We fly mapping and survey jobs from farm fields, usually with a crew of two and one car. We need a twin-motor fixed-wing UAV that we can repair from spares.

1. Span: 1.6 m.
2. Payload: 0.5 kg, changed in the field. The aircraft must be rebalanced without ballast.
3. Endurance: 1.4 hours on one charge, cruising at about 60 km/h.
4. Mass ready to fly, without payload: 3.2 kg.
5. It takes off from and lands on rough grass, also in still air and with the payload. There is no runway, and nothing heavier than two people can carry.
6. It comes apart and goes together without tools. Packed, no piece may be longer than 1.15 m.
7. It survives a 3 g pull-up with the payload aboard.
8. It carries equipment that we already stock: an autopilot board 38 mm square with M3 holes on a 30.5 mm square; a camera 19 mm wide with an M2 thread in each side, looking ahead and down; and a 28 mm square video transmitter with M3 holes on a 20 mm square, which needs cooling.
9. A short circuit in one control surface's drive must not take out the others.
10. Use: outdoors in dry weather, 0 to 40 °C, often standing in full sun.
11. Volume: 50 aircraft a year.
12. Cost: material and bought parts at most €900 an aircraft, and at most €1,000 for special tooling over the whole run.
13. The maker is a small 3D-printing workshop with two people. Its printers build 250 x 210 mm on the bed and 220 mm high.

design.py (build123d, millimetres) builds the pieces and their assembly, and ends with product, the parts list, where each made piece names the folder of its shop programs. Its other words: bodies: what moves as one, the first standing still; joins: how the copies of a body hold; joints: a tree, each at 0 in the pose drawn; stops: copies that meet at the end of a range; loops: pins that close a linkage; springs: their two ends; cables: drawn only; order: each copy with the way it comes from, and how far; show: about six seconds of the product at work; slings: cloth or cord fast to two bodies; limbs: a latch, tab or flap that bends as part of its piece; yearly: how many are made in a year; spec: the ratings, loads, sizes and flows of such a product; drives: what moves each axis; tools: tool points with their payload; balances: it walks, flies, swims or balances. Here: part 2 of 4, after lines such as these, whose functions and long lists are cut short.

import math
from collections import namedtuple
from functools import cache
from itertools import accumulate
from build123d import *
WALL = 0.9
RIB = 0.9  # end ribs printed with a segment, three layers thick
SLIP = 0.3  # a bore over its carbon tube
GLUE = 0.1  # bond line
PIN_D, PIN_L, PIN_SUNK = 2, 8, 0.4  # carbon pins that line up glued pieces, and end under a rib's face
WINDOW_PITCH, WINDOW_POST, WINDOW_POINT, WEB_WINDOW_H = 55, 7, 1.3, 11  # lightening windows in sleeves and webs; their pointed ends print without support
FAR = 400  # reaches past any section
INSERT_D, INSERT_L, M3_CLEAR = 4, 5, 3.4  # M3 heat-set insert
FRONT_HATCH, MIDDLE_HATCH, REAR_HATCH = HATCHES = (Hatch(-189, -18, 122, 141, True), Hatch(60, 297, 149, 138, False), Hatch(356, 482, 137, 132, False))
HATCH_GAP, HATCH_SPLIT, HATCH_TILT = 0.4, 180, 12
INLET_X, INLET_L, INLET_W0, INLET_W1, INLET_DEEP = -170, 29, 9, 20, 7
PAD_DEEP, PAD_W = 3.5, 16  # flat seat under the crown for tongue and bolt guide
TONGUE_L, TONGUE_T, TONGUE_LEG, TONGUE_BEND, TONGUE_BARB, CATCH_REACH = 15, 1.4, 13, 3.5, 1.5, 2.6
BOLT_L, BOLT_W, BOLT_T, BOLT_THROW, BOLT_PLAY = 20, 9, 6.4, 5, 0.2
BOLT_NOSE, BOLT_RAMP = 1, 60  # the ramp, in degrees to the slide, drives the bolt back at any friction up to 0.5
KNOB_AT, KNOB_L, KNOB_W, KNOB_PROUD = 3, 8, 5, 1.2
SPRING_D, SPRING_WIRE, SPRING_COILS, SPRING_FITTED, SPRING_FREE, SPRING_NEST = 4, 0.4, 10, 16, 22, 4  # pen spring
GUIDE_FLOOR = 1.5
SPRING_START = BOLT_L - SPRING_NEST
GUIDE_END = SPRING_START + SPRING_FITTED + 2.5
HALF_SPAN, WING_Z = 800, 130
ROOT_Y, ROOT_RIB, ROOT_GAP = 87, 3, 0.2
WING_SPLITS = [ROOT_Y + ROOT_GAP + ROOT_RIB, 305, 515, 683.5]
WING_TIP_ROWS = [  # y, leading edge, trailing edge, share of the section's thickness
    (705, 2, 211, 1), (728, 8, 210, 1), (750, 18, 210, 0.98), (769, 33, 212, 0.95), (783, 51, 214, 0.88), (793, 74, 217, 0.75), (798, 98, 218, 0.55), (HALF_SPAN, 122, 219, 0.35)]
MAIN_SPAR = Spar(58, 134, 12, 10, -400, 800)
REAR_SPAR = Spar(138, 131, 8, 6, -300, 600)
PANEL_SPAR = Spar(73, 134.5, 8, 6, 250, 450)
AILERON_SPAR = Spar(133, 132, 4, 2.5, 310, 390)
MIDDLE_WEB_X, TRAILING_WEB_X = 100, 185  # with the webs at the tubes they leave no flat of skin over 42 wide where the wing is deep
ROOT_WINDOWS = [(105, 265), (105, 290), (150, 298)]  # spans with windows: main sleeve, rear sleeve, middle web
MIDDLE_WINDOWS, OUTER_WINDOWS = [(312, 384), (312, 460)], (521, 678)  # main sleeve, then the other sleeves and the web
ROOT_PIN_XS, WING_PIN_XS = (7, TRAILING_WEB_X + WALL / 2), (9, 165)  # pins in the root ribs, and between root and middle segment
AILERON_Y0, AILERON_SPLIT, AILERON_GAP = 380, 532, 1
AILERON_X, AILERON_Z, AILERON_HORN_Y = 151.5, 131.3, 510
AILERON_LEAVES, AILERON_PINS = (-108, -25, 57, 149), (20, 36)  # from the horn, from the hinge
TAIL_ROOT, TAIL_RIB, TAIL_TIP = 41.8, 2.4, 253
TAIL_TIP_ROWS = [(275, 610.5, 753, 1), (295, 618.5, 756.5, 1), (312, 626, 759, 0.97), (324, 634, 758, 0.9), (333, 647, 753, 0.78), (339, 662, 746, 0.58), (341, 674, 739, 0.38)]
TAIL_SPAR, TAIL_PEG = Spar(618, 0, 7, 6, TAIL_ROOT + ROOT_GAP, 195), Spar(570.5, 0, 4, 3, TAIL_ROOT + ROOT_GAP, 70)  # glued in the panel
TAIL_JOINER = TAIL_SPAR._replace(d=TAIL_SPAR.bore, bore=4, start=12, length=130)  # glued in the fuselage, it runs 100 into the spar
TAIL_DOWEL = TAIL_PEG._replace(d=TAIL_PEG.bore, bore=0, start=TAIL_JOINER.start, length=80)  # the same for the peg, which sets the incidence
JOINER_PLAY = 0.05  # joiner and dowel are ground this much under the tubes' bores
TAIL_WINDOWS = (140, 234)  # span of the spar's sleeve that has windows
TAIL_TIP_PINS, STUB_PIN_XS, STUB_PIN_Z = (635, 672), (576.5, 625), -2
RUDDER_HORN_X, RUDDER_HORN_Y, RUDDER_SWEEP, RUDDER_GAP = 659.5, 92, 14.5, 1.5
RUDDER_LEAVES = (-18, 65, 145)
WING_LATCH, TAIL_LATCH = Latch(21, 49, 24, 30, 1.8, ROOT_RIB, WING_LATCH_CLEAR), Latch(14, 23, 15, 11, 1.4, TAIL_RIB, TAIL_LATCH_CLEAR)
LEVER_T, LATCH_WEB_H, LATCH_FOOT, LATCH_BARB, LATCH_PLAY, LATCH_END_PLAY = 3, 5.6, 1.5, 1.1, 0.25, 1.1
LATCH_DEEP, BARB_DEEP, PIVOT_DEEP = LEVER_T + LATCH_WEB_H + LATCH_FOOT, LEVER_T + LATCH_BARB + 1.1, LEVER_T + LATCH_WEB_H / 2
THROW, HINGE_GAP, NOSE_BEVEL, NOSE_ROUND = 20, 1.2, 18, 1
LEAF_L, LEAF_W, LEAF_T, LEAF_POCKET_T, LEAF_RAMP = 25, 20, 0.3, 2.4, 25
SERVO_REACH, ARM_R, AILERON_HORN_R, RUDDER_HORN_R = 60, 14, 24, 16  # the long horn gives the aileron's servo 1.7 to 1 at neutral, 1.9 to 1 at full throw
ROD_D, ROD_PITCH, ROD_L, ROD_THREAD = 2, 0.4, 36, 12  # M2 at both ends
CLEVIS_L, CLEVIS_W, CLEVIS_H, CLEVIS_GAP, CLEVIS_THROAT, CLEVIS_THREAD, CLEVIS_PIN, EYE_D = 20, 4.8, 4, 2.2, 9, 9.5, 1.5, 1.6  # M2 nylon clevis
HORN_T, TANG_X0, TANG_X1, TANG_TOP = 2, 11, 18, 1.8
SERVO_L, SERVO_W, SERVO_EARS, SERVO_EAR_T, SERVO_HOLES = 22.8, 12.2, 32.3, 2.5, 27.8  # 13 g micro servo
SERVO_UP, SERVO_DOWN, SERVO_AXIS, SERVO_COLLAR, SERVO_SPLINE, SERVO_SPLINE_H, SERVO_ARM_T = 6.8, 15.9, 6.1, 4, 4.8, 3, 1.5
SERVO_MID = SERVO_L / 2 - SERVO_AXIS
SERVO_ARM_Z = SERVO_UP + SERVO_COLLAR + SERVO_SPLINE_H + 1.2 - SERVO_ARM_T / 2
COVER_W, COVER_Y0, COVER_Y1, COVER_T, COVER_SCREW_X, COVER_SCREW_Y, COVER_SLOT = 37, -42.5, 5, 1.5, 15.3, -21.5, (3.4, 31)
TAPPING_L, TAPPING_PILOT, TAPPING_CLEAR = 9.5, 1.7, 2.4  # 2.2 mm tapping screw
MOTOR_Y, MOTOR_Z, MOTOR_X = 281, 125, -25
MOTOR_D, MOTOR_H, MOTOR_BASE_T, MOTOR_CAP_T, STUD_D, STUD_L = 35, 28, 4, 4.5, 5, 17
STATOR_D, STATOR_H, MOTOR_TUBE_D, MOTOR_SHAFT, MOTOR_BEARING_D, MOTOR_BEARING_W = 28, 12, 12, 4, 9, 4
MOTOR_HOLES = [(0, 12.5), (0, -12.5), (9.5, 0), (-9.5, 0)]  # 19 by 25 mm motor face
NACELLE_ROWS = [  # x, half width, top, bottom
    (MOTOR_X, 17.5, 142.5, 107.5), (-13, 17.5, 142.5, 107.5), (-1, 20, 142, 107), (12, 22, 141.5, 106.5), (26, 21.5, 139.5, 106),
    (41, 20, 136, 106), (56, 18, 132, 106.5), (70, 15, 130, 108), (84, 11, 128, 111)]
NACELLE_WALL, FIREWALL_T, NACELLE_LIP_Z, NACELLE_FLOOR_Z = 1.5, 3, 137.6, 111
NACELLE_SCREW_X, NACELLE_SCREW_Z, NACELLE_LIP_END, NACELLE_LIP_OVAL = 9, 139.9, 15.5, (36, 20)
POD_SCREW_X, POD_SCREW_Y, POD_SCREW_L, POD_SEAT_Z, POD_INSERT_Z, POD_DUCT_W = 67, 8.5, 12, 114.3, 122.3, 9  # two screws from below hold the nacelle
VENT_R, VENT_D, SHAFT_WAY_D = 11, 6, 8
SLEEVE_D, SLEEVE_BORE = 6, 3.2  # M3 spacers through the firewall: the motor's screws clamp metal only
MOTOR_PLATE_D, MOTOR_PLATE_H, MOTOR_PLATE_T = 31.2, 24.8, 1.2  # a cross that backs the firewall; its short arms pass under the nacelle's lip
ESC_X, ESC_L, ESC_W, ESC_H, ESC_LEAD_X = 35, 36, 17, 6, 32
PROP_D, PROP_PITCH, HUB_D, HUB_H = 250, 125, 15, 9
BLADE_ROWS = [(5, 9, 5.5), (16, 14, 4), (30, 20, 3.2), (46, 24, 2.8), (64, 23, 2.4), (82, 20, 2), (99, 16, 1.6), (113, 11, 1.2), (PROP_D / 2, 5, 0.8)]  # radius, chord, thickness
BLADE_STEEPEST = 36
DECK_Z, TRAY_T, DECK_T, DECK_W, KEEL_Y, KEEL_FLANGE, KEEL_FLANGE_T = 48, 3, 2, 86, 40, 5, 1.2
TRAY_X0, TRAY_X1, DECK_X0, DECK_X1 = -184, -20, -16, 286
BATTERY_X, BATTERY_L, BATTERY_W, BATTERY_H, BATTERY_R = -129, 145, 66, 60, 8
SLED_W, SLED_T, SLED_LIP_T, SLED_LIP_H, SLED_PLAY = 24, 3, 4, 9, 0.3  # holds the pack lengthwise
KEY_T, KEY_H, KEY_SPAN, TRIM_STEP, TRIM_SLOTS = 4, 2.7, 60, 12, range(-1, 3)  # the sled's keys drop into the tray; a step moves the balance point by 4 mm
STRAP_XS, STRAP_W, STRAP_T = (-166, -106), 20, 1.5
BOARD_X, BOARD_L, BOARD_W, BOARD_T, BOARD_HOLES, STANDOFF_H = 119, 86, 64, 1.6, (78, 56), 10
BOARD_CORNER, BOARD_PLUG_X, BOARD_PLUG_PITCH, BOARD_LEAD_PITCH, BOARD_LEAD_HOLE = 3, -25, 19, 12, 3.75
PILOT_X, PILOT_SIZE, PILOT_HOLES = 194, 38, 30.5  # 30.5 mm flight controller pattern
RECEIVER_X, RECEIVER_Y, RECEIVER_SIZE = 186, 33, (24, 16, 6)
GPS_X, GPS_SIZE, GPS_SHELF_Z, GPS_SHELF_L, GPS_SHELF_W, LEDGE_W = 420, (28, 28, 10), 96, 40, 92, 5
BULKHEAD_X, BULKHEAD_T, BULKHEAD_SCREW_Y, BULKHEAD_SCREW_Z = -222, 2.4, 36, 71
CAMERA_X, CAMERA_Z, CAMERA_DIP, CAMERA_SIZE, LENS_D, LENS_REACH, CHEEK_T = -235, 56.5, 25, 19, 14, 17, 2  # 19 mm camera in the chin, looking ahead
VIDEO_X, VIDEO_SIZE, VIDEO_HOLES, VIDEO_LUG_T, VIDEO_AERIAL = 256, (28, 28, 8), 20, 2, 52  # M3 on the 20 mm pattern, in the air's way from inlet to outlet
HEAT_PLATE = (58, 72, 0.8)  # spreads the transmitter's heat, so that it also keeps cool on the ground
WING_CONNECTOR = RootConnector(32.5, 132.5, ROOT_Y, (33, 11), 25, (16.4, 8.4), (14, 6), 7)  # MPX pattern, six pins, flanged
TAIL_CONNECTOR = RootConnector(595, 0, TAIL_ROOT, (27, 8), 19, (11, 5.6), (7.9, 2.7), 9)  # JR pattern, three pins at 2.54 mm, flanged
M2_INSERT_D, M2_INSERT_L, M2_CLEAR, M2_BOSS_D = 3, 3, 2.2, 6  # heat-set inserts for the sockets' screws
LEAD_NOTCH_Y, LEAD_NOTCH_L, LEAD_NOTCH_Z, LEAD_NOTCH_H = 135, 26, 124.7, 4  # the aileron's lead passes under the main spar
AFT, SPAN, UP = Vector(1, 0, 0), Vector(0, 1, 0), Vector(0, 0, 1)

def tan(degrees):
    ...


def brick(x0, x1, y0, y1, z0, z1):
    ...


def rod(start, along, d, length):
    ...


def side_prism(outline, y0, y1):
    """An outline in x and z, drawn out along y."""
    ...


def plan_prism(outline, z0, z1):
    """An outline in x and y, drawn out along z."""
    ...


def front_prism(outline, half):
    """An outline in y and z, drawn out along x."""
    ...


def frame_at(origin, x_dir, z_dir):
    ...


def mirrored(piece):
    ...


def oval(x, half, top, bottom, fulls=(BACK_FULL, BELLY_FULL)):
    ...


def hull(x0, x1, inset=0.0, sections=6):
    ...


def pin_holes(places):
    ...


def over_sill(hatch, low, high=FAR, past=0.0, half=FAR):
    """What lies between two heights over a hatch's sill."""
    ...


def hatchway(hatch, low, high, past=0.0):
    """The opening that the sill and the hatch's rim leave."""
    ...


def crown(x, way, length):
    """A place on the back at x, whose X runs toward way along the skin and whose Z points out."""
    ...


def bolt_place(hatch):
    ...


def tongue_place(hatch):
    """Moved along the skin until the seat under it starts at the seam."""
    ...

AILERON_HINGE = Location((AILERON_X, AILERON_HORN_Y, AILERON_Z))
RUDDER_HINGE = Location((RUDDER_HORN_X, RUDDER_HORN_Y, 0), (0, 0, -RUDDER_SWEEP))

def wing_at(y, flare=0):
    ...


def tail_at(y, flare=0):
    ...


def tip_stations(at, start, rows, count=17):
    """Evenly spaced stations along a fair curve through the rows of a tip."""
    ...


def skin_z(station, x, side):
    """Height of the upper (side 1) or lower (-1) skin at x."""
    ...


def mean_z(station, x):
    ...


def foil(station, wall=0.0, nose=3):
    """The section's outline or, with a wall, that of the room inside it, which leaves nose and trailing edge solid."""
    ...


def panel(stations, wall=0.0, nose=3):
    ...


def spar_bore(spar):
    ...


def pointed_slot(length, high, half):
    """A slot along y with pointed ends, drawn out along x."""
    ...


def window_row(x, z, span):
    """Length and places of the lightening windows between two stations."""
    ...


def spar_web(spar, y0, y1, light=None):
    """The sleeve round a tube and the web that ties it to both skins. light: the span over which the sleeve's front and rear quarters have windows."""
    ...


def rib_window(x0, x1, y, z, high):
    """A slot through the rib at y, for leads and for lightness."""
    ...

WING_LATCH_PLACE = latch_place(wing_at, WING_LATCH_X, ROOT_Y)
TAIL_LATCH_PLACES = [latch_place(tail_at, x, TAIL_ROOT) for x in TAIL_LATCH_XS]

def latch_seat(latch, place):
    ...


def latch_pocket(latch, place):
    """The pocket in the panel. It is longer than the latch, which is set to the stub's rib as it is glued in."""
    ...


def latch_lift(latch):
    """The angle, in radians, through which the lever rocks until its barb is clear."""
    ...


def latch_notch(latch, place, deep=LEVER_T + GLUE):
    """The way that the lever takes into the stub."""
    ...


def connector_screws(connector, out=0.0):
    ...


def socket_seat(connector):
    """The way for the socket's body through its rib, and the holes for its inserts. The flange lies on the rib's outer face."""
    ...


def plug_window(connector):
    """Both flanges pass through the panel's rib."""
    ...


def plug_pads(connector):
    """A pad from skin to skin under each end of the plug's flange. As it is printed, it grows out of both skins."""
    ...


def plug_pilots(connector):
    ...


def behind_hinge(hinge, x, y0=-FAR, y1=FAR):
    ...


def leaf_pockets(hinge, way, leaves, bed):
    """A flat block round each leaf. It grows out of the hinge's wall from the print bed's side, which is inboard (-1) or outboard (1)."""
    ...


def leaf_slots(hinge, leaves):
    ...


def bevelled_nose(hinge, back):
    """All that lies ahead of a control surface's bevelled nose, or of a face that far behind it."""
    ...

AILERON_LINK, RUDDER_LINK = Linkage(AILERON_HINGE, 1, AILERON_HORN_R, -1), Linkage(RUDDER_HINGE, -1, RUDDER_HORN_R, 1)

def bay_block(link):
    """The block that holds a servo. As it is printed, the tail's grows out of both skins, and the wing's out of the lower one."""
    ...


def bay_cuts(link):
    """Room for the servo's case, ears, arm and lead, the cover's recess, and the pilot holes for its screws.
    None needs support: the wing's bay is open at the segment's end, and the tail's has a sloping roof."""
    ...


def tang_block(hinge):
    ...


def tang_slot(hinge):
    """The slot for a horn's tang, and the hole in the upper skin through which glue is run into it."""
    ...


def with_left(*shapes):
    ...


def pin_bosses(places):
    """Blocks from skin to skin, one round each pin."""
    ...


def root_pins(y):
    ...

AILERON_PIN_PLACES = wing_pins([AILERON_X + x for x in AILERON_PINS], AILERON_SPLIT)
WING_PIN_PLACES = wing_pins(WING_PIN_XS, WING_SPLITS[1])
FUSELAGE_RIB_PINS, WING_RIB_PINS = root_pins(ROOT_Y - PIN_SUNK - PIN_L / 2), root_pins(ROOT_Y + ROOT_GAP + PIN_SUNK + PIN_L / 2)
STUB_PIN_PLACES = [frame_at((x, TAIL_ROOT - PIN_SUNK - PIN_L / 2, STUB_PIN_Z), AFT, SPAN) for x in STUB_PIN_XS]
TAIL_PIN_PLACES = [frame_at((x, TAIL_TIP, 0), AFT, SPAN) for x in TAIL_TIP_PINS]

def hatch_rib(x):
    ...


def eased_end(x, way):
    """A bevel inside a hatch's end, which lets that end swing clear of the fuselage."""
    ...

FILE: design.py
def hatch_shell(hatch, x0, x1, inside, cuts):
    """A length of hatch with its rim. inside: ribs and pads that stay in its room."""
    with BuildPart() as room:
        add(hull(x0 - 1, x1 + 1, WALL, 8))
        add(hatchway(hatch, -1, 40, 2), mode=Mode.INTERSECT)
        add(inside, mode=Mode.SUBTRACT)
    with BuildPart() as shell:
        add(hull(x0, x1, 0, 8))
        add(over_sill(hatch, 0, past=2), mode=Mode.INTERSECT)
        add(room.part, mode=Mode.SUBTRACT)
        add(cuts, mode=Mode.SUBTRACT)
    return shell.part


def pad(place, length):
    return place * side_prism([(-3, 2), (-3, -PAD_DEEP), (length, -PAD_DEEP), (length + PAD_DEEP + 2, 2)], -PAD_W / 2, PAD_W / 2)


def knob_slot(hatch):
    return bolt_place(hatch) * brick(KNOB_AT - 0.1, KNOB_AT + KNOB_L + BOLT_THROW + 0.3, -KNOB_W / 2 - BOLT_PLAY, KNOB_W / 2 + BOLT_PLAY, -PAD_DEEP - 1, 3)


def hatch_pads(hatch):
    return [pad(tongue_place(hatch), TONGUE_L), pad(bolt_place(hatch), GUIDE_END)]


def inlet(grow):
    """The flush air inlet: a ramp that widens as it sinks. Grown, it is the duct's outside."""
    end, place = INLET_L + (0 if grow else 0.01), crown(INLET_X, 1, INLET_L)
    plan = plan_prism([(-grow, -INLET_W0 / 2 - grow), (end, -INLET_W1 / 2 - grow), (end, INLET_W1 / 2 + grow), (-grow, INLET_W0 / 2 + grow)], -20, 3)
    return place * (plan & side_prism([(-2, 4), (-2, -0.3 - grow), (end + 1, -INLET_DEEP - grow), (end + 1, 4)], -20, 20))


def make_front_hatch():
    hatch = FRONT_HATCH
    x0, x1 = hatch.x0 + HATCH_GAP, hatch.x1 - HATCH_GAP
    return hatch_shell(hatch, x0, x1, [*hatch_pads(hatch), inlet(RIB)], [knob_slot(hatch), inlet(0), eased_end(x0, 1)])


def make_middle_hatch_front():
    hatch = MIDDLE_HATCH
    return hatch_shell(hatch, hatch.x0 + HATCH_GAP, HATCH_SPLIT, [hatch_rib(HATCH_SPLIT), hatch_pads(hatch)[1]], [knob_slot(hatch)])


def make_middle_hatch_rear():
    hatch = MIDDLE_HATCH
    x1 = hatch.x1 - HATCH_GAP
    return hatch_shell(hatch, HATCH_SPLIT, x1, [hatch_rib(HATCH_SPLIT), hatch_pads(hatch)[0]], [eased_end(x1, -1)])


def make_rear_hatch():
    hatch = REAR_HATCH
    x0, x1 = hatch.x0 + HATCH_GAP, hatch.x1 - HATCH_GAP
    return hatch_shell(hatch, x0, x1, [hatch_rib(x0), *hatch_pads(hatch)], [knob_slot(hatch), eased_end(x1, -1)])


def make_hatch_tongue():
    """A barb on a hairpin spring: it clicks under the keeper, and slips out when the hatch is tilted."""
    top, bend = -PAD_DEEP, -PAD_DEEP - TONGUE_LEG
    near, far = HATCH_GAP + 0.6, HATCH_GAP + 0.6 + 2 * TONGUE_BEND
    with BuildPart() as tongue:
        with BuildSketch(Plane.XZ):
            with Locations((near + TONGUE_BEND, bend)):
                Circle(TONGUE_BEND)
                Circle(TONGUE_BEND - TONGUE_T, mode=Mode.SUBTRACT)
                Rectangle(2 * TONGUE_BEND, TONGUE_BEND, align=(Align.CENTER, Align.MIN), mode=Mode.SUBTRACT)
            Polygon((near, bend), (near + TONGUE_T, bend), (near + TONGUE_T, top - 0.6), (0, top), (-TONGUE_BARB, top), (-TONGUE_BARB, top - 1), (near, top - 6), align=None)
            Polygon((far - TONGUE_T, bend), (far, bend), (far, top - 2), (TONGUE_L, top - 2), (TONGUE_L, top), (far - TONGUE_T, top), align=None)
        extrude(amount=BOLT_W / 2, both=True)
    return tongue.part


BOLT_TOP = -PAD_DEEP - BOLT_PLAY
SPRING_FLOOR = BOLT_TOP - SPRING_D - BOLT_PLAY
SPRING_PLACE = frame_at((SPRING_START, 0, BOLT_TOP - SPRING_D / 2), SPAN, AFT)


def make_hatch_bolt():
    low, ramp_foot = BOLT_TOP - BOLT_T, (BOLT_T - BOLT_NOSE) / tan(BOLT_RAMP) - CATCH_REACH
    with BuildPart() as bolt:
        with BuildSketch(Plane.XZ):  # the ramp under its nose lets the hatch click shut
            Polygon((0.4 - CATCH_REACH, BOLT_TOP), (-CATCH_REACH, BOLT_TOP - 0.3), (-CATCH_REACH, BOLT_TOP - BOLT_NOSE), (ramp_foot, low), (BOLT_L, low), (BOLT_L, BOLT_TOP), align=None)
        extrude(amount=BOLT_W / 2, both=True)
        with BuildSketch(Plane.XY.offset(BOLT_TOP)):
            with Locations((KNOB_AT + KNOB_L / 2, 0)):
                RectangleRounded(KNOB_L, KNOB_W, 1)
        extrude(amount=KNOB_PROUD - BOLT_TOP)
        chamfer(bolt.edges().group_by(Axis.Z)[-1], 0.5)
        add(brick(SPRING_START, BOLT_L, -SPRING_D / 2 - BOLT_PLAY, SPRING_D / 2 + BOLT_PLAY, SPRING_FLOOR, BOLT_TOP), mode=Mode.SUBTRACT)
    return bolt.part


def make_bolt_guide():
    floor = BOLT_TOP - BOLT_T - BOLT_PLAY
    with BuildPart() as guide:
        add(brick(1.5, GUIDE_END, -PAD_W / 2 + 0.5, PAD_W / 2 - 0.5, floor - GUIDE_FLOOR, -PAD_DEEP))
        fillet(guide.edges().filter_by(Axis.Z), 1)
        add(brick(0, BOLT_L + BOLT_THROW, -BOLT_W / 2 - BOLT_PLAY, BOLT_W / 2 + BOLT_PLAY, floor, 0), mode=Mode.SUBTRACT)
        add(brick(0, SPRING_START + SPRING_FITTED, -SPRING_D / 2 - BOLT_PLAY, SPRING_D / 2 + BOLT_PLAY, SPRING_FLOOR, 0), mode=Mode.SUBTRACT)
    return guide.part


def tube(d, bore, length):
    with BuildPart() as piece:
        with BuildSketch():
            Circle(d / 2)
            if bore:
                Circle(bore / 2, mode=Mode.SUBTRACT)
        extrude(amount=length)
    return piece.part


def make_bolt_spring():
    return tube(SPRING_D, SPRING_D - 2 * SPRING_WIRE, SPRING_FITTED)  # the room that its coils take when fitted


# ================================================================ wing
def root_rib(y0, cut, connector_way):
    """A flat rib, the same on both sides: it is built about its middle, and only shifted across for the left. connector_way: what it leaves for the connector."""
    middle = y0 + ROOT_RIB / 2
    with BuildPart() as rib:
        extrude(Face(foil(wing_at(middle)._replace(y=-ROOT_RIB / 2))), ROOT_RIB, SPAN)
        holes = [cut, spar_bore(MAIN_SPAR), spar_bore(REAR_SPAR), *connector_way(WING_CONNECTOR)]
        holes += [*pin_holes(root_pins(middle)), rib_window(68, 89, middle, 133.6, 16), rib_window(120, 131, middle, 131.6, 10), rib_window(146, 180, middle, 127.5, 7)]
        add([Pos(0, -middle, 0) * hole for hole in holes], mode=Mode.SUBTRACT)
    return rib.part


def make_fuselage_root_rib():
    return root_rib(ROOT_Y - ROOT_RIB, latch_notch(WING_LATCH, WING_LATCH_PLACE), socket_seat)


def make_wing_root_rib():
    return root_rib(ROOT_Y + ROOT_GAP, latch_pocket(WING_LATCH, WING_LATCH_PLACE), plug_window)


def wing_rib_windows(y):
    return [rib_window(18, 46, y, 134, 9), rib_window(81, MIDDLE_WEB_X - 2, y, 134, 12), rib_window(MIDDLE_WEB_X + 4, 126, y, 133, 9)]


def plain_web(x, y1=HALF_SPAN):
    """A wall from skin to skin, which keeps both from buckling."""
    return brick(x, x + WALL, 0, y1, 0, FAR)


def middle_web(light):
    """The web between the tubes, with windows over that span."""
    length, places = window_row(MIDDLE_WEB_X, mean_z(wing_at(sum(light) / 2), MIDDLE_WEB_X), light)
    return plain_web(MIDDLE_WEB_X) - [place * pointed_slot(length, WEB_WINDOW_H, 2 * WALL) for place in places]


def root_pin_blocks():
    """A block round each pin of the root rib. As it is printed, one grows out of the leading edge and one out of the trailing web."""
    half, end, (front, rear) = PIN_D / 2 + 2, WING_SPLITS[0] + PIN_L - 1, ROOT_PIN_XS
    return [plan_prism([(0, 0), (front + half, 0), (front + half, end), (0, end + 1.5 * (front + half))], 0, FAR),
            plan_prism([(rear - half, 0), (rear + half, 0), (rear + half, end), (rear, end + 1.5 * half), (rear - half, end)], 0, FAR)]


@cache
def make_right_wing_root():
    y0, y1 = WING_SPLITS[0:2]
    with BuildPart() as room:
        add(panel([wing_at(y0 - 1), wing_at(y1 - RIB)], WALL))
        sleeve, web = spar_web(MAIN_SPAR, 0, FAR, ROOT_WINDOWS[0])
        add([sleeve, web - Pos(MAIN_SPAR.x, LEAD_NOTCH_Y, LEAD_NOTCH_Z) * pointed_slot(LEAD_NOTCH_L, LEAD_NOTCH_H, 2 * WALL)], mode=Mode.SUBTRACT)
        add([*spar_web(REAR_SPAR, 0, FAR, ROOT_WINDOWS[1]), *spar_web(PANEL_SPAR, PANEL_SPAR.start, FAR), middle_web(ROOT_WINDOWS[2]), plain_web(TRAILING_WEB_X)], mode=Mode.SUBTRACT)
        add([latch_seat(WING_LATCH, WING_LATCH_PLACE), *root_pin_blocks(), *pin_bosses(WING_PIN_PLACES), *plug_pads(WING_CONNECTOR)], mode=Mode.SUBTRACT)
        add(brick(0, NACELLE_SCREW_X + 5, MOTOR_Y - 8, FAR, 0, FAR), mode=Mode.SUBTRACT)  # solid nose for the nacelle's screw
        add(brick(MAIN_SPAR.x, PANEL_SPAR.x, MOTOR_Y - POD_SCREW_Y - 5, FAR, 0, MAIN_SPAR.z - 1), mode=Mode.SUBTRACT)  # block for its inserts
    with BuildPart() as segment:
        add(panel([wing_at(y0), wing_at(y1)]))
        add(room.part, mode=Mode.SUBTRACT)
        add([spar_bore(MAIN_SPAR), spar_bore(REAR_SPAR), spar_bore(PANEL_SPAR), *wing_rib_windows(y1)], mode=Mode.SUBTRACT)
        add([latch_pocket(WING_LATCH, WING_LATCH_PLACE), *pin_holes(WING_RIB_PINS + WING_PIN_PLACES), *plug_pilots(WING_CONNECTOR)], mode=Mode.SUBTRACT)
        add(rod((NACELLE_SCREW_X, MOTOR_Y, NACELLE_SCREW_Z), -UP, TAPPING_PILOT, TAPPING_L + 1), mode=Mode.SUBTRACT)
        add([rod((POD_SCREW_X, MOTOR_Y + y, POD_INSERT_Z - 2), UP, INSERT_D, INSERT_L + 3.5) for y in (-POD_SCREW_Y, POD_SCREW_Y)], mode=Mode.SUBTRACT)
        add(rod((ESC_LEAD_X, MOTOR_Y, NACELLE_FLOOR_Z), UP, 14, 20), mode=Mode.SUBTRACT)  # the controller's leads come up from the nacelle
    return segment.part


def aileron_gable():
    """The rib at the aileron's inboard end grows out of both skins as it is printed."""
    station, high = wing_at(AILERON_Y0), 12
    hinge, edge = (Vector(x, AILERON_Y0 - RIB, mean_z(station, x)) for x in (AILERON_X - HINGE_GAP, station.chord))
    gable = front_prism([(-high, high), (0, 0), (-high, -high), (RIB, -high), (RIB, high)], (edge - hinge).length / 2)
    return frame_at((hinge + edge) / 2, edge - hinge, (edge - hinge).cross(SPAN)) * gable


@cache
def make_right_wing_middle():
    y0, y1 = WING_SPLITS[1:3]
    start, spar_end, bore = AILERON_Y0 - AILERON_HORN_Y, MAIN_SPAR.start + MAIN_SPAR.length, (MAIN_SPAR.d + SLIP) / 2
    with BuildPart() as room:
        add(panel([wing_at(y0 + RIB), wing_at(y1 + 1)], WALL))
        add([*spar_web(MAIN_SPAR, 0, spar_end + 0.5 + WALL, MIDDLE_WINDOWS[0]), *spar_web(PANEL_SPAR, 0, HALF_SPAN, MIDDLE_WINDOWS[1]), *spar_web(AILERON_SPAR, 0, HALF_SPAN, MIDDLE_WINDOWS[1])], mode=Mode.SUBTRACT)
        add([middle_web(MIDDLE_WINDOWS[1]), plain_web(TRAILING_WEB_X, FAR), aileron_gable(), *pin_bosses(WING_PIN_PLACES)], mode=Mode.SUBTRACT)
        add([behind_hinge(AILERON_HINGE, -HINGE_GAP / 2 - RIB, start - RIB), *leaf_pockets(AILERON_HINGE, -1, AILERON_LEAVES[:2], -1), bay_block(AILERON_LINK)], mode=Mode.SUBTRACT)
        add(brick(AILERON_X - HINGE_GAP / 2 - RIB, AILERON_X - HINGE_GAP / 2 + 0.2, 0, FAR, 0, FAR), mode=Mode.SUBTRACT)
    with BuildPart() as segment:
        add(panel([wing_at(y0), wing_at(y1)]))
        add(room.part, mode=Mode.SUBTRACT)
        add([behind_hinge(AILERON_HINGE, -HINGE_GAP / 2, start), *leaf_slots(AILERON_HINGE, AILERON_LEAVES[:2])], mode=Mode.SUBTRACT)
        add([spar_bore(MAIN_SPAR), spar_bore(PANEL_SPAR), spar_bore(AILERON_SPAR), *wing_rib_windows(y0)], mode=Mode.SUBTRACT)
        add(Solid.make_cone(bore, 0, bore, Plane((MAIN_SPAR.x, spar_end + 0.5, MAIN_SPAR.z), z_dir=SPAN)), mode=Mode.SUBTRACT)  # leaves a lip that stops the spar
        add(rib_window(TRAILING_WEB_X - 12, TRAILING_WEB_X + 8, y0, mean_z(wing_at(y0), TRAILING_WEB_X), 3), mode=Mode.SUBTRACT)  # airs the two rear cells
        add([*bay_cuts(AILERON_LINK), *pin_holes(WING_PIN_PLACES)], mode=Mode.SUBTRACT)
    return segment.part


@cache
def make_right_wing_outer():
    y0, y1 = WING_SPLITS[2:4]
    with BuildPart() as room:
        add(panel([wing_at(y0 + RIB), wing_at(y1 + 1)], WALL))
        add([*spar_web(PANEL_SPAR, 0, HALF_SPAN, OUTER_WINDOWS), *spar_web(AILERON_SPAR, 0, HALF_SPAN, OUTER_WINDOWS), middle_web(OUTER_WINDOWS)], mode=Mode.SUBTRACT)
        add([behind_hinge(AILERON_HINGE, -HINGE_GAP / 2 - RIB), *leaf_pockets(AILERON_HINGE, -1, AILERON_LEAVES[2:], -1)], mode=Mode.SUBTRACT)
    with BuildPart() as segment:
        add(panel([wing_at(y0), wing_at(y1)]))
        add(room.part, mode=Mode.SUBTRACT)
        add([behind_hinge(AILERON_HINGE, -HINGE_GAP / 2), *leaf_slots(AILERON_HINGE, AILERON_LEAVES[2:])], mode=Mode.SUBTRACT)
        add([spar_bore(PANEL_SPAR), spar_bore(AILERON_SPAR), *wing_rib_windows(y0)], mode=Mode.SUBTRACT)
    return segment.part


@cache
def make_right_wing_tip():
    y0 = WING_SPLITS[3]
    stations = tip_stations(wing_at, y0, WING_TIP_ROWS)
    with BuildPart() as room:
        add(panel([wing_at(y0 + RIB), *stations[1:-4]], WALL + 0.1, 7))
        for spar in (PANEL_SPAR, AILERON_SPAR):
            add(spar_web(spar, 0, spar.start + spar.length + 2), mode=Mode.SUBTRACT)
    with BuildPart() as tip:
        add(panel(stations))
        add(room.part, mode=Mode.SUBTRACT)
        add([spar_bore(PANEL_SPAR), spar_bore(AILERON_SPAR), *wing_rib_windows(y0)], mode=Mode.SUBTRACT)
    return tip.part


def control_surface(at, hinge, y0, y1, leaves, bed, inside, cuts):
    """A hollow aileron or ruddervator, closed by a rib at each end. bed: the side on which the print bed lies."""
    with BuildPart() as room:
        add(panel([at(y0 + RIB), at(y1 - RIB)], WALL))
        add([bevelled_nose(hinge, WALL + 0.05), *leaf_pockets(hinge, 1, leaves, bed), *inside], mode=Mode.SUBTRACT)
    with BuildPart() as surface:
        add(panel([at(y0), at(y1)]))
        add(bevelled_nose(hinge, 0), mode=Mode.SUBTRACT)
        skins = surface.faces().sort_by(SortBy.AREA)[-2:]
        fillet([skin.edges().sort_by(Axis.X)[0] for skin in skins], NOSE_ROUND)
        add(room.part, mode=Mode.SUBTRACT)
        add([*leaf_slots(hinge, leaves), *cuts], mode=Mode.SUBTRACT)
    return surface.part


def aileron_length(y0, y1, leaves, bed, inside=(), cuts=()):
    x = AILERON_X + sum(AILERON_PINS) / 2
    vent = rod((x, AILERON_SPLIT - 3, AILERON_Z - 0.8), SPAN, 3, 6)
    return control_surface(wing_at, AILERON_HINGE, y0, y1, leaves, bed, [*pin_bosses(AILERON_PIN_PLACES), *inside], [*pin_holes(AILERON_PIN_PLACES), vent, *cuts])


@cache
def make_right_aileron_inner():
    return aileron_length(AILERON_Y0 + AILERON_GAP, AILERON_SPLIT, AILERON_LEAVES[:2], 1, [tang_block(AILERON_HINGE)], tang_slot(AILERON_HINGE))


@cache
def make_right_aileron_outer():
    return aileron_length(AILERON_SPLIT, WING_SPLITS[3] - AILERON_GAP, AILERON_LEAVES[2:], -1)


def make_left_wing_root():
    return mirrored(make_right_wing_root())


def make_left_wing_middle():
    return mirrored(make_right_wing_middle())


def make_left_wing_outer():
    return mirrored(make_right_wing_outer())


def make_left_wing_tip():
    return mirrored(make_right_wing_tip())


def make_left_aileron_inner():
    return mirrored(make_right_aileron_inner())


def make_left_aileron_outer():
    return mirrored(make_right_aileron_outer())


def snap_latch(latch):
    """A lever on a flexing web. The stub's rib lies between foot and barb; pressing the outer end down to the stop lifts the barb clear."""
    under, foot, stop_x = -LEVER_T, LATCH_FOOT - LATCH_DEEP, latch.outer - 2.5
    hook, tooth = -latch.rib - LATCH_PLAY, under - GLUE - LATCH_BARB
    stroke = latch_lift(latch) * (latch.outer - latch.pivot) + 0.1
    lug, post = stroke / 2 - PIVOT_DEEP, -stroke / 2 - PIVOT_DEEP
    with BuildPart() as piece:
        with BuildSketch(Plane.XZ) as profile:
            Polygon((latch.outer, 0), (-latch.inner, 0), (-latch.inner, under + 0.6), (-latch.inner + 1.5, under), (hook - 5, under), (hook - 1.2, tooth), (hook, tooth), (hook, under),
                    (stop_x, under), (stop_x, lug), (latch.outer, lug), align=None)
            Polygon((0, foot), (0, -LATCH_DEEP), (latch.outer, -LATCH_DEEP), (latch.outer, post), (stop_x, post), (stop_x, foot), align=None)
            with Locations((latch.pivot, -PIVOT_DEEP)):
                Rectangle(latch.web, LATCH_WEB_H)
            fillet([v for v in profile.vertices() if abs(v.X - latch.pivot) < latch.web], 0.5)
        extrude(amount=latch.width / 2, both=True)
    return piece.part


def make_wing_latch():
    return snap_latch(WING_LATCH)


def make_tail_latch():
    return snap_latch(TAIL_LATCH)


# ================================================================ tail
def tail_rib(y0, bosses, cuts):
    with BuildPart() as rib:
        add([panel([tail_at(y0), tail_at(y0 + TAIL_RIB)]), *bosses])
        add(cuts, mode=Mode.SUBTRACT)
    return rib.part


@cache
def make_right_stub_rib():
    bosses = [place * rod((0, 0, -1), -UP, M2_BOSS_D, M2_INSERT_L - 0.6) for place in connector_screws(TAIL_CONNECTOR)]
    notches = [latch_notch(TAIL_LATCH, place) for place in TAIL_LATCH_PLACES]
    return tail_rib(TAIL_ROOT - TAIL_RIB, bosses, [*notches, *pin_holes(STUB_PIN_PLACES), spar_bore(TAIL_JOINER), spar_bore(TAIL_DOWEL), *socket_seat(TAIL_CONNECTOR)])


@cache
def make_right_tail_rib():
    pockets = [latch_pocket(TAIL_LATCH, place) for place in TAIL_LATCH_PLACES]
    return tail_rib(TAIL_ROOT + ROOT_GAP, [], [behind_hinge(RUDDER_HINGE, -HINGE_GAP / 2), *pockets, spar_bore(TAIL_SPAR), spar_bore(TAIL_PEG), *plug_window(TAIL_CONNECTOR)])


@cache
def make_right_tail_panel():
    y0 = TAIL_ROOT + ROOT_GAP + TAIL_RIB
    with BuildPart() as room:
        add(panel([tail_at(y0 - 1), tail_at(TAIL_TIP - RIB)], WALL))
        add([behind_hinge(RUDDER_HINGE, -HINGE_GAP / 2 - RIB), *leaf_pockets(RUDDER_HINGE, -1, RUDDER_LEAVES, 1)], mode=Mode.SUBTRACT)
        add([*spar_web(TAIL_SPAR, 0, FAR, TAIL_WINDOWS), *spar_web(TAIL_PEG, 0, FAR), *pin_bosses(TAIL_PIN_PLACES)], mode=Mode.SUBTRACT)
        add(plug_pads(TAIL_CONNECTOR), mode=Mode.SUBTRACT)
        add([bay_block(RUDDER_LINK), *(latch_seat(TAIL_LATCH, place) for place in TAIL_LATCH_PLACES)], mode=Mode.SUBTRACT)
    with BuildPart() as fin:
        add(panel([tail_at(y0), tail_at(TAIL_TIP)]))
        add(behind_hinge(RUDDER_HINGE, -HINGE_GAP / 2), mode=Mode.SUBTRACT)
        add(room.part, mode=Mode.SUBTRACT)
        add([*leaf_slots(RUDDER_HINGE, RUDDER_LEAVES), spar_bore(TAIL_SPAR), spar_bore(TAIL_PEG), *pin_holes(TAIL_PIN_PLACES), *tail_vents()], mode=Mode.SUBTRACT)
        add([*bay_cuts(RUDDER_LINK), *(latch_pocket(TAIL_LATCH, place) for place in TAIL_LATCH_PLACES), *plug_pilots(TAIL_CONNECTOR)], mode=Mode.SUBTRACT)
    return fin.part


def tail_vents():
    return [rib_window(TAIL_TIP_PINS[0] + 7, TAIL_TIP_PINS[1] - 7, TAIL_TIP, 0, 6), rib_window(TAIL_SPAR.x - 8.5, TAIL_SPAR.x - 5.1, TAIL_TIP, 0, 3)]


def make_left_stub_rib():
    return mirrored(make_right_stub_rib())


def make_left_tail_rib():
    return mirrored(make_right_tail_rib())


def make_left_tail_panel():
    return mirrored(make_right_tail_panel())

def make_tail_tip():
    stations = tip_stations(tail_at, TAIL_TIP, TAIL_TIP_ROWS)
    with BuildPart() as room:
        add(panel([tail_at(TAIL_TIP + RIB), *stations[1:-3]], WALL + 0.1, 6))
        add(pin_bosses(TAIL_PIN_PLACES), mode=Mode.SUBTRACT)
    with BuildPart() as tip:
        add(panel(stations))
        add(room.part, mode=Mode.SUBTRACT)
        add([*pin_holes(TAIL_PIN_PLACES), *tail_vents()], mode=Mode.SUBTRACT)
    return tip.part


@cache
def make_right_ruddervator():
    y0 = TAIL_ROOT + RUDDER_GAP
    vent = rod((RUDDER_HORN_X + 12, y0 - 1, 0), SPAN, 3, 4)
    return control_surface(tail_at, RUDDER_HINGE, y0, TAIL_TIP - RUDDER_GAP, RUDDER_LEAVES, -1, [tang_block(RUDDER_HINGE)], [*tang_slot(RUDDER_HINGE), vent])


def make_left_ruddervator():
    return mirrored(make_right_ruddervator())


def carbon_tube(spar):
    return tube(spar.d, spar.bore, spar.length)


def spar_place(spar):
    return frame_at((spar.x, spar.start, spar.z), AFT, SPAN)


def make_main_spar():
    return carbon_tube(MAIN_SPAR)


def make_rear_spar():
    return carbon_tube(REAR_SPAR)


def make_panel_spar():
    return carbon_tube(PANEL_SPAR)


def make_aileron_spar():
    return carbon_tube(AILERON_SPAR)


def make_tail_spar():
    return carbon_tube(TAIL_SPAR)


def make_tail_peg():
    return carbon_tube(TAIL_PEG)


def ground_joiner(spar):
    with BuildPart() as joiner:
        add(tube(spar.d - JOINER_PLAY, spar.bore, spar.length))
        chamfer(joiner.edges().filter_by(GeomType.CIRCLE).sort_by(SortBy.RADIUS)[-2:], 0.5)
    return joiner.part


def make_tail_joiner():
    return ground_joiner(TAIL_JOINER)


def make_tail_dowel():
    return ground_joiner(TAIL_DOWEL)


def make_joint_pin():
    with BuildPart() as pin:
        Cylinder(PIN_D / 2, PIN_L)
        chamfer(pin.edges().filter_by(GeomType.CIRCLE), 0.3)
    return pin.part


# ================================================================ control linkage
def make_hinge_leaf():
    with BuildPart() as leaf:
        with BuildSketch():
            RectangleRounded(LEAF_L, LEAF_W, 2)
        extrude(amount=LEAF_T / 2, both=True)
    return leaf.part


def control_horn(at, link):
    """Its tang stops under the upper skin, its shoulder bears on the lower skin, and its hole lies square under the hinge line."""
    def under(x):
        spot = (link.hinge * Pos(x, 0, 0)).position
        return skin_z(at(spot.Y), spot.X, -1) - spot.Z - GLUE

    toe, heel, eye = 5, TANG_X1 + 6, 3
    outline = [(toe, under(toe)), (TANG_X0, under(TANG_X0)), (TANG_X0, TANG_TOP), (TANG_X1, TANG_TOP), (TANG_X1, under(TANG_X1)),
               (heel, under(heel)), (heel, under(heel) - 1.4), (0.6 * eye, -link.horn - 0.75 * eye), (-0.85 * eye, 0.45 * eye - link.horn)]
    with BuildPart() as horn:
        with BuildSketch(Plane.XZ):
            Polygon(*outline[::-1], align=None)
            with Locations((0, -link.horn)):
                Circle(eye)
                Circle(EYE_D / 2, mode=Mode.SUBTRACT)
        extrude(amount=HORN_T / 2, both=True)
    return horn.part


def make_aileron_horn():
    return control_horn(wing_at, AILERON_LINK)


def make_ruddervator_horn():
    return control_horn(tail_at, RUDDER_LINK)


def make_pushrod():
    """Straight wire with a thread at each end. Turning a clevis on it trims the surface, and a nut locks it."""
    with BuildPart() as pushrod:
        with BuildSketch(Plane.YZ):
            Circle(ROD_D / 2)
        extrude(amount=ROD_L / 2, both=True)
    return pushrod.part


def make_clevis():
    """Its pin stands along y at the origin, and its shank points along x."""
    with BuildPart() as clevis:
        with BuildSketch(Plane.XZ):
            with Locations((CLEVIS_THROAT / 2, 0)):
                SlotOverall(CLEVIS_THROAT + CLEVIS_H + 1, CLEVIS_H)
            Circle(CLEVIS_PIN / 2, mode=Mode.SUBTRACT)
        extrude(amount=CLEVIS_W / 2, both=True)
        add(rod((CLEVIS_THROAT, 0, 0), AFT, CLEVIS_H - 0.2, CLEVIS_L - CLEVIS_THROAT))
        add([brick(-CLEVIS_H, CLEVIS_THROAT, -CLEVIS_GAP / 2, CLEVIS_GAP / 2, -CLEVIS_H, CLEVIS_H), rod((CLEVIS_L, 0, 0), -AFT, ROD_D, CLEVIS_THREAD)], mode=Mode.SUBTRACT)
    return clevis.part


def make_clevis_pin():
    with BuildPart() as pin:
        add([rod((0, 0, CLEVIS_W / 2), -UP, CLEVIS_PIN, CLEVIS_W + 0.6), rod((0, 0, CLEVIS_W / 2), UP, 3, 0.8)])
        chamfer(pin.edges().group_by(Axis.Z)[0], 0.3)
    return pin.part


def make_clevis_nut():
    with BuildPart() as nut:
        with BuildSketch():
            RegularPolygon(2, 6, major_radius=False)
            Circle(ROD_D / 2, mode=Mode.SUBTRACT)
        extrude(amount=1.6)
    return nut.part


def make_servo_case():
    with BuildPart() as case:
        with Locations((-SERVO_MID, 0, (SERVO_UP - SERVO_DOWN) / 2)):
            Box(SERVO_L, SERVO_W, SERVO_UP + SERVO_DOWN)
        fillet(case.edges().filter_by(Axis.Z), 0.6)
        with BuildSketch():
            with Locations((-SERVO_MID, 0)):
                RectangleRounded(SERVO_EARS, SERVO_W, 1)
                with GridLocations(SERVO_HOLES, 0, 2, 1):
                    Circle(1, mode=Mode.SUBTRACT)
        extrude(amount=SERVO_EAR_T)
        with BuildSketch(Plane.XY.offset(SERVO_UP)):  # covers over the output gear and the gear before it
            Circle(5.8)
            with Locations((-6.6, 0)):
                Circle(2.8)
        extrude(amount=SERVO_COLLAR)
        with Locations((0, 0, SERVO_UP + SERVO_COLLAR)):
            Hole(SERVO_SPLINE / 2 + 0.05, 4)
    return case.part


def make_servo_output():
    top = SERVO_UP + SERVO_COLLAR + SERVO_SPLINE_H
    with BuildPart() as output:
        with BuildSketch(Plane.XY.offset(top)):
            Circle(SERVO_SPLINE / 2)
        extrude(amount=-SERVO_SPLINE_H - 3.95)
        with Locations((0, 0, top - 1.3)):
            with PolarLocations(SERVO_SPLINE / 2, 21):
                Box(0.5, 0.3, 2.6, mode=Mode.SUBTRACT)
    return output.part


def make_servo_arm():
    low, top = SERVO_UP + SERVO_COLLAR + 0.5, SERVO_ARM_Z + SERVO_ARM_T / 2
    with BuildPart() as arm:
        with BuildSketch(Plane.XY.offset(top)):
            Polygon((0, -2.7), (ARM_R, -1.9), (ARM_R, 1.9), (0, 2.7), align=None)
            with Locations((ARM_R, 0)):
                Circle(1.9)
            with Locations((ARM_R, 0), (ARM_R - 3, 0)):
                Circle(EYE_D / 2, mode=Mode.SUBTRACT)
        extrude(amount=-SERVO_ARM_T)
        add(rod((0, 0, low), UP, SERVO_SPLINE + 2.4, top - low))
        add(rod((0, 0, low), UP, SERVO_SPLINE, SERVO_SPLINE_H - 0.5), mode=Mode.SUBTRACT)
        add(rod((0, 0, top), UP, 3.6, 1))  # the arm's screw
    return arm.part


def make_servo_cover():
    """Its X runs along the hinge line; the slot suits a servo that lies either way round."""
    with BuildPart() as cover:
        with BuildSketch():
            with Locations(((COVER_Y0 + COVER_Y1) / 2, 0)):
                RectangleRounded(COVER_Y1 - COVER_Y0, COVER_W, 2)
            RectangleRounded(*COVER_SLOT, 1, mode=Mode.SUBTRACT)
            with Locations((COVER_SCREW_Y, COVER_SCREW_X), (COVER_SCREW_Y, -COVER_SCREW_X)):
                Circle(TAPPING_CLEAR / 2, mode=Mode.SUBTRACT)
        extrude(amount=COVER_T)
    return cover.part


# ================================================================ propulsion
MOTOR_PLACES = [frame_at((MOTOR_X, y, MOTOR_Z), UP, -AFT) for y in (-MOTOR_Y, MOTOR_Y)]


def make_nacelle():
    place = frame_at((MOTOR_X, 0, MOTOR_Z), UP, -AFT)
    inner = [(x, half - NACELLE_WALL, top - NACELLE_WALL, bottom + NACELLE_WALL) for x, half, top, bottom in NACELLE_ROWS]
    saddle = Solid.extrude(Face(foil(wing_at(MOTOR_Y)._replace(y=-40, lead=-0.2, thick=1.015))), (0, 80, 0))
    with BuildPart() as room:
        add(Solid.make_loft([oval(*row, (2, 2)) for row in inner]))
        add([brick(-FAR, MOTOR_X + FIREWALL_T, -40, 40, 0, FAR), brick(-FAR, FAR, -40, 40, 0, NACELLE_FLOOR_Z - 3)], mode=Mode.SUBTRACT)
        add(side_prism([(0, NACELLE_LIP_Z), (FAR, NACELLE_LIP_Z), (FAR, 150), (-15, 150)], -40, 40), mode=Mode.SUBTRACT)
        add(side_prism([(10, NACELLE_FLOOR_Z), (FAR, NACELLE_FLOOR_Z), (FAR, 100), (-5, 100)], -40, 40), mode=Mode.SUBTRACT)  # flat seat for the controller
        cheek = [(ESC_X + ESC_L / 2, NACELLE_FLOOR_Z - 1), (FAR, NACELLE_FLOOR_Z - 1), (FAR, 135), (ESC_X + ESC_L / 2 + 25, 135)]
        add(with_left(side_prism(cheek, POD_DUCT_W / 2, 40)), mode=Mode.SUBTRACT)  # cooling air leaves between the cheeks
    with BuildPart() as nacelle:
        add(Solid.make_loft([oval(*row, (2, 2)) for row in NACELLE_ROWS]))
        add(saddle, mode=Mode.SUBTRACT)
        with BuildSketch(Plane.XY.offset(WING_Z + 1)):  # the lip on the wing's upper skin ends before it runs thin
            with Locations((3, 0)):
                Rectangle(40, 60, align=(Align.MIN, Align.CENTER))
            with Locations((NACELLE_LIP_END - NACELLE_LIP_OVAL[0], 0)):
                Ellipse(*NACELLE_LIP_OVAL, mode=Mode.SUBTRACT)
        extrude(amount=20, mode=Mode.SUBTRACT)
        add(room.part, mode=Mode.SUBTRACT)
        with BuildSketch(Plane(place)):
            Circle(SHAFT_WAY_D / 2)
            with Locations(*MOTOR_HOLES):
                Circle(SLEEVE_D / 2 + GLUE)
            with PolarLocations(VENT_R, 4, 45):
                Circle(VENT_D / 2)
        extrude(amount=-FIREWALL_T - 0.5, mode=Mode.SUBTRACT)
        add([rod((NACELLE_SCREW_X, 0, NACELLE_SCREW_Z), UP, 4.6, 10), rod((NACELLE_SCREW_X, 0, NACELLE_SCREW_Z - 5), UP, TAPPING_CLEAR, 10)], mode=Mode.SUBTRACT)
        seat = (POD_SCREW_X, POD_SCREW_Y, POD_SEAT_Z)
        add(with_left(rod(seat, UP, M3_CLEAR, POD_SCREW_L), rod(seat, -UP, 6, 10)), mode=Mode.SUBTRACT)
    return nacelle.part


def make_motor_plate():
    with BuildPart() as plate:
        with BuildSketch() as cross:
            Circle(MOTOR_PLATE_D / 2)
            Rectangle(MOTOR_PLATE_H, MOTOR_D, mode=Mode.INTERSECT)
            with PolarLocations(VENT_R + VENT_D / 2, 4, 45):  # cut back from the firewall's vents, so that the motor's leads touch only plastic
                SlotCenterToCenter(VENT_D, VENT_D + 1, mode=Mode.SUBTRACT)
            fillet(cross.vertices().sort_by_distance((0, 0, 0))[-8:], 1)
            Circle(SHAFT_WAY_D / 2, mode=Mode.SUBTRACT)
            with Locations(*MOTOR_HOLES):
                Circle(M3_CLEAR / 2, mode=Mode.SUBTRACT)
        extrude(amount=MOTOR_PLATE_T)
    return plate.part


def make_motor_sleeve():
    with BuildPart() as sleeve:
        add(tube(SLEEVE_D, SLEEVE_BORE, FIREWALL_T))
        chamfer(sleeve.edges().filter_by(GeomType.CIRCLE), 0.2)
    return sleeve.part


MOTOR_TUBE_TOP = MOTOR_H - MOTOR_CAP_T - 0.2
MOTOR_BEARING_ZS = (1, MOTOR_TUBE_TOP - MOTOR_BEARING_W)
STATOR_Z = (MOTOR_BASE_T + MOTOR_H - MOTOR_CAP_T) / 2


def make_motor_base():
    with BuildPart() as base:
        with BuildSketch():
            Circle(MOTOR_D / 2)
            with Locations(*MOTOR_HOLES):
                Circle(1.5, mode=Mode.SUBTRACT)
            with PolarLocations(VENT_R, 4, 45):
                Circle(VENT_D / 2 + 0.5, mode=Mode.SUBTRACT)
        extrude(amount=MOTOR_BASE_T)
        add(rod((0, 0, 0), UP, MOTOR_TUBE_D, MOTOR_TUBE_TOP))
        seats = [rod((0, 0, 0), UP, MOTOR_BEARING_D, 1 + MOTOR_BEARING_W), rod((0, 0, MOTOR_BEARING_ZS[1]), UP, MOTOR_BEARING_D, MOTOR_BEARING_W)]
        add([*seats, rod((0, 0, 0), UP, MOTOR_BEARING_D - 1.5, MOTOR_H)], mode=Mode.SUBTRACT)
    return base.part


def make_motor_stator():
    with BuildPart() as stator:
        with Locations((0, 0, STATOR_Z)):
            Cylinder(STATOR_D / 2, STATOR_H)
            Cylinder(STATOR_D / 2 - 1, STATOR_H + 5)  # the coils stand out at both ends
            Cylinder(MOTOR_TUBE_D / 2, MOTOR_H, mode=Mode.SUBTRACT)
            with PolarLocations(STATOR_D * 0.42, 12):
                Box(STATOR_D * 0.3, 1.2, MOTOR_H, mode=Mode.SUBTRACT)
    return stator.part


def make_motor_bearing():
    return tube(MOTOR_BEARING_D, MOTOR_SHAFT + 0.06, MOTOR_BEARING_W)


def make_motor_bell():
    with BuildPart() as bell:
        with BuildSketch(Plane.XY.offset(MOTOR_BASE_T + 0.5)):
            Circle(MOTOR_D / 2)
            Circle(MOTOR_D / 2 - 1.3, mode=Mode.SUBTRACT)
        extrude(amount=MOTOR_H - MOTOR_CAP_T - MOTOR_BASE_T - 0.5)
        with Locations((0, 0, STATOR_Z)):
            with PolarLocations(STATOR_D / 2 + 1.5, 14):  # magnets
                Box(2.4, 5, STATOR_H)
    return bell.part


def make_motor_cap():
    low = MOTOR_H - MOTOR_CAP_T
    with BuildPart() as cap:
        with BuildSketch(Plane.XZ):
            Polygon((0, 0.3), (MOTOR_SHAFT / 2 + 1, 0.3), (MOTOR_SHAFT / 2 + 1, 0.9), (MOTOR_SHAFT / 2, 0.9), (MOTOR_SHAFT / 2, low), (MOTOR_D / 2, low), (MOTOR_D / 2, low + 1.2), (MOTOR_D / 2 - 2, low + 2.7),
                    (HUB_D / 2 - 0.5, low + 3.2), (HUB_D / 2 - 0.5, MOTOR_H), (STUD_D / 2, MOTOR_H), (STUD_D / 2, MOTOR_H + STUD_L - 0.5), (STUD_D / 2 - 0.5, MOTOR_H + STUD_L), (0, MOTOR_H + STUD_L), align=None)
        revolve(axis=Axis.Z)
        with BuildSketch(Plane.XY.offset(low)):
            with PolarLocations(VENT_R + 0.3, 5, 20):
                RectangleRounded(6, 9, 2.5)
        extrude(amount=MOTOR_CAP_T, mode=Mode.SUBTRACT)
    return cap.part


def make_propeller():
    """Right-handed: it turns anticlockwise about its +Z and pulls that way."""
    sections = []
    for radius, chord, thick in BLADE_ROWS:
        angle = min(math.degrees(math.atan(PROP_PITCH / (2 * math.pi * radius))), BLADE_STEEPEST)
        lead, trail = Vector(radius, chord / 2, 0), Vector(radius, -chord / 2, 0)
        faces = [Edge.make_bezier(lead, lead + UP * thick * bulge, Vector(radius, 0, thick * bulge), trail) for bulge in (1, -0.33)]
        sections.append(Pos(0, 0, HUB_H / 2) * Wire(faces).rotate(Axis.X, angle))
    with BuildPart() as propeller:
        with BuildSketch():
            Circle(HUB_D / 2)
        extrude(amount=HUB_H)
        with PolarLocations(0, 2):
            add(Solid.make_loft(sections))
        Hole(STUD_D / 2 + 0.05)
    return propeller.part


# ================================================================ equipment
def module(size, radius=1.5):
    with BuildPart() as unit:
        with BuildSketch():
            RectangleRounded(size[0], size[1], radius)
        extrude(amount=size[2])
        chamfer(unit.edges().group_by(Axis.Z)[-1], 0.8)
    return unit.part


def make_speed_controller():
    return module((ESC_L, ESC_W, ESC_H))


def make_radio_receiver():
    with BuildPart() as unit:
        add(module(RECEIVER_SIZE))
        add(rod((RECEIVER_SIZE[0] / 2 - 4, 0, RECEIVER_SIZE[2]), UP, 2, 60))  # aerial
    return unit.part


def make_satellite_receiver():
    with BuildPart() as unit:
        add(module((*GPS_SIZE[:2], GPS_SIZE[2] - 4), 3))
        with Locations((0, 0, GPS_SIZE[2] - 2)):  # patch aerial
            Box(20, 20, 4)
    return unit.part


def make_video_transmitter():
    with BuildPart() as unit:
        add(module(VIDEO_SIZE))
        with Locations((0, 0, VIDEO_SIZE[2])):  # cooling fins
            with GridLocations(0, 3.5, 1, 3):
                Box(VIDEO_SIZE[0], 2, 4, mode=Mode.SUBTRACT)
        with BuildSketch(Plane.XY.offset(VIDEO_LUG_T)):  # a lug at each corner
            with GridLocations(VIDEO_SIZE[0], VIDEO_SIZE[1], 2, 2):
                Rectangle(*[VIDEO_SIZE[0] - VIDEO_HOLES + 6.5] * 2)
        extrude(amount=VIDEO_SIZE[2], mode=Mode.SUBTRACT)
        with GridLocations(VIDEO_HOLES, VIDEO_HOLES, 2, 2):
            Hole(1.6)
        add([rod((10, 0, VIDEO_SIZE[2] - 2), UP, 3, VIDEO_AERIAL), rod((10, 0, VIDEO_AERIAL), UP, 11, 12)])  # aerial
    return unit.part


def make_heat_plate():
    with BuildPart() as plate:
        with BuildSketch():
            RectangleRounded(*HEAT_PLATE[:2], 6)
            with GridLocations(VIDEO_HOLES, VIDEO_HOLES, 2, 2):
                Circle(M3_CLEAR / 2, mode=Mode.SUBTRACT)
        extrude(amount=HEAT_PLATE[2])
    return plate.part


def make_camera():
    with BuildPart() as camera:
        Box(CAMERA_SIZE - 3, CAMERA_SIZE, CAMERA_SIZE)
        fillet(camera.edges().filter_by(Axis.X), 2)
        add(rod((0, 0, 0), AFT, LENS_D, LENS_REACH))
        add(with_left(rod((0, CAMERA_SIZE / 2, 0), -SPAN, 2, 5)), mode=Mode.SUBTRACT)
    return camera.part


def make_nose_bulkhead():
    low, top = CAMERA_Z - 9, BULKHEAD_SCREW_Z
    with BuildPart() as bulkhead:
        with BuildSketch(Plane.YZ.offset(BULKHEAD_X)):
            with Locations((0, (low + top) / 2)):
                RectangleRounded(CAMERA_SIZE + 2 * CHEEK_T + 8, top - low, 3)
            with Locations((0, BULKHEAD_SCREW_Z)):
                RectangleRounded(2 * BULKHEAD_SCREW_Y + 8, 16, 3)
                with GridLocations(2 * BULKHEAD_SCREW_Y, 0, 2, 1):
                    Circle(TAPPING_CLEAR / 2, mode=Mode.SUBTRACT)
        extrude(amount=BULKHEAD_T)
        for y in (CAMERA_SIZE / 2 + CHEEK_T, -CAMERA_SIZE / 2):
            with BuildSketch(Plane.XZ.offset(-y)):
                Polygon((CAMERA_X, CAMERA_Z - 4.5), (BULKHEAD_X, CAMERA_Z - 9), (BULKHEAD_X, CAMERA_Z + 9), (CAMERA_X, CAMERA_Z + 4.5), align=None)
                with Locations((CAMERA_X, CAMERA_Z)):
                    Circle(4.5)
                    Circle(1.2, mode=Mode.SUBTRACT)
            extrude(amount=CHEEK_T)
    return bulkhead.part


def make_autopilot():
    with BuildPart() as unit:
        with BuildSketch():
            RectangleRounded(PILOT_SIZE, PILOT_SIZE, 3)
            with GridLocations(PILOT_HOLES, PILOT_HOLES, 2, 2):
                Circle(1.6, mode=Mode.SUBTRACT)
        extrude(amount=BOARD_T)
        with BuildSketch(Plane.XY.offset(BOARD_T)):  # processor and inertial sensor
            Rectangle(11, 11)
        extrude(amount=1.5)
        with BuildSketch(Plane.XY.offset(BOARD_T)):  # sockets on all four sides
            with PolarLocations(PILOT_SIZE / 2 - 4, 4):
                Rectangle(7, 21)
        extrude(amount=8)
    return unit.part


def make_power_board():
    with BuildPart() as board:
        with BuildSketch():
            RectangleRounded(BOARD_L, BOARD_W, BOARD_CORNER)
            with GridLocations(*BOARD_HOLES, 2, 2):
                Circle(1.6, mode=Mode.SUBTRACT)
            with Locations(*[(BOARD_PLUG_X, side * BOARD_LEAD_PITCH / 2) for side in (-1, 1)]):  # the battery leads are soldered in here
                Circle(BOARD_LEAD_HOLE / 2, mode=Mode.SUBTRACT)
        extrude(amount=BOARD_T)
    return board.part


PATTERNS = [(BOARD_X, *BOARD_HOLES), (PILOT_X, PILOT_HOLES, PILOT_HOLES), (VIDEO_X, VIDEO_HOLES, VIDEO_HOLES)]
STANDOFFS = [(x + a * long / 2, b * wide / 2) for x, long, wide in PATTERNS for a in (-1, 1) for b in (-1, 1)]
TRAY_TOP, DECK_TOP = DECK_Z + TRAY_T, DECK_Z + DECK_T
BOARD_Z, BATTERY_Z = DECK_TOP + STANDOFF_H, TRAY_TOP + SLED_T
VIDEO_Z = BOARD_Z + HEAT_PLATE[2]
KEY_XS = (-KEY_SPAN / 2, KEY_SPAN / 2)


def make_battery_tray():
    with BuildPart() as tray:
        with BuildSketch():
            with Locations(((TRAY_X0 + TRAY_X1) / 2, 0)):
                RectangleRounded(TRAY_X1 - TRAY_X0, DECK_W, 5)
            with Locations(*[(x, y * (BATTERY_W + STRAP_T) / 2) for x in STRAP_XS for y in (-1, 1)]):
                RectangleRounded(STRAP_W + 0.4, 3.5, 0.5, mode=Mode.SUBTRACT)
            with Locations(*[(BATTERY_X + x + k * TRIM_STEP, 0) for x in KEY_XS for k in TRIM_SLOTS]):
                Rectangle(KEY_T + 2 * SLED_PLAY, SLED_W + 2 * SLED_PLAY, mode=Mode.SUBTRACT)
            with Locations((TRAY_X1 - 25, 0)):
                RectangleRounded(32, 52, 8, mode=Mode.SUBTRACT)
        extrude(amount=TRAY_T)
    return tray.part


def make_battery_sled():
    """The pack lies between its lips, and the straps hold its keys down in the tray's slots."""
    half = BATTERY_L / 2 + SLED_PLAY
    with BuildPart() as sled:
        with BuildSketch(Plane.XZ) as profile:
            Rectangle(2 * (half + SLED_LIP_T), SLED_T + SLED_LIP_H, align=(Align.CENTER, Align.MIN))
            with Locations((0, SLED_T)):
                Rectangle(2 * half, SLED_LIP_H, align=(Align.CENTER, Align.MIN), mode=Mode.SUBTRACT)
            fillet(profile.vertices().group_by(Axis.Y)[1], 1)
            with Locations(*[(x, 0) for x in KEY_XS]):
                Rectangle(KEY_T, KEY_H, align=(Align.CENTER, Align.MAX))
            chamfer(profile.vertices().group_by(Axis.Y)[0] + profile.vertices().group_by(Axis.Y)[-1], 0.6)
        extrude(amount=SLED_W / 2, both=True)
    return sled.part
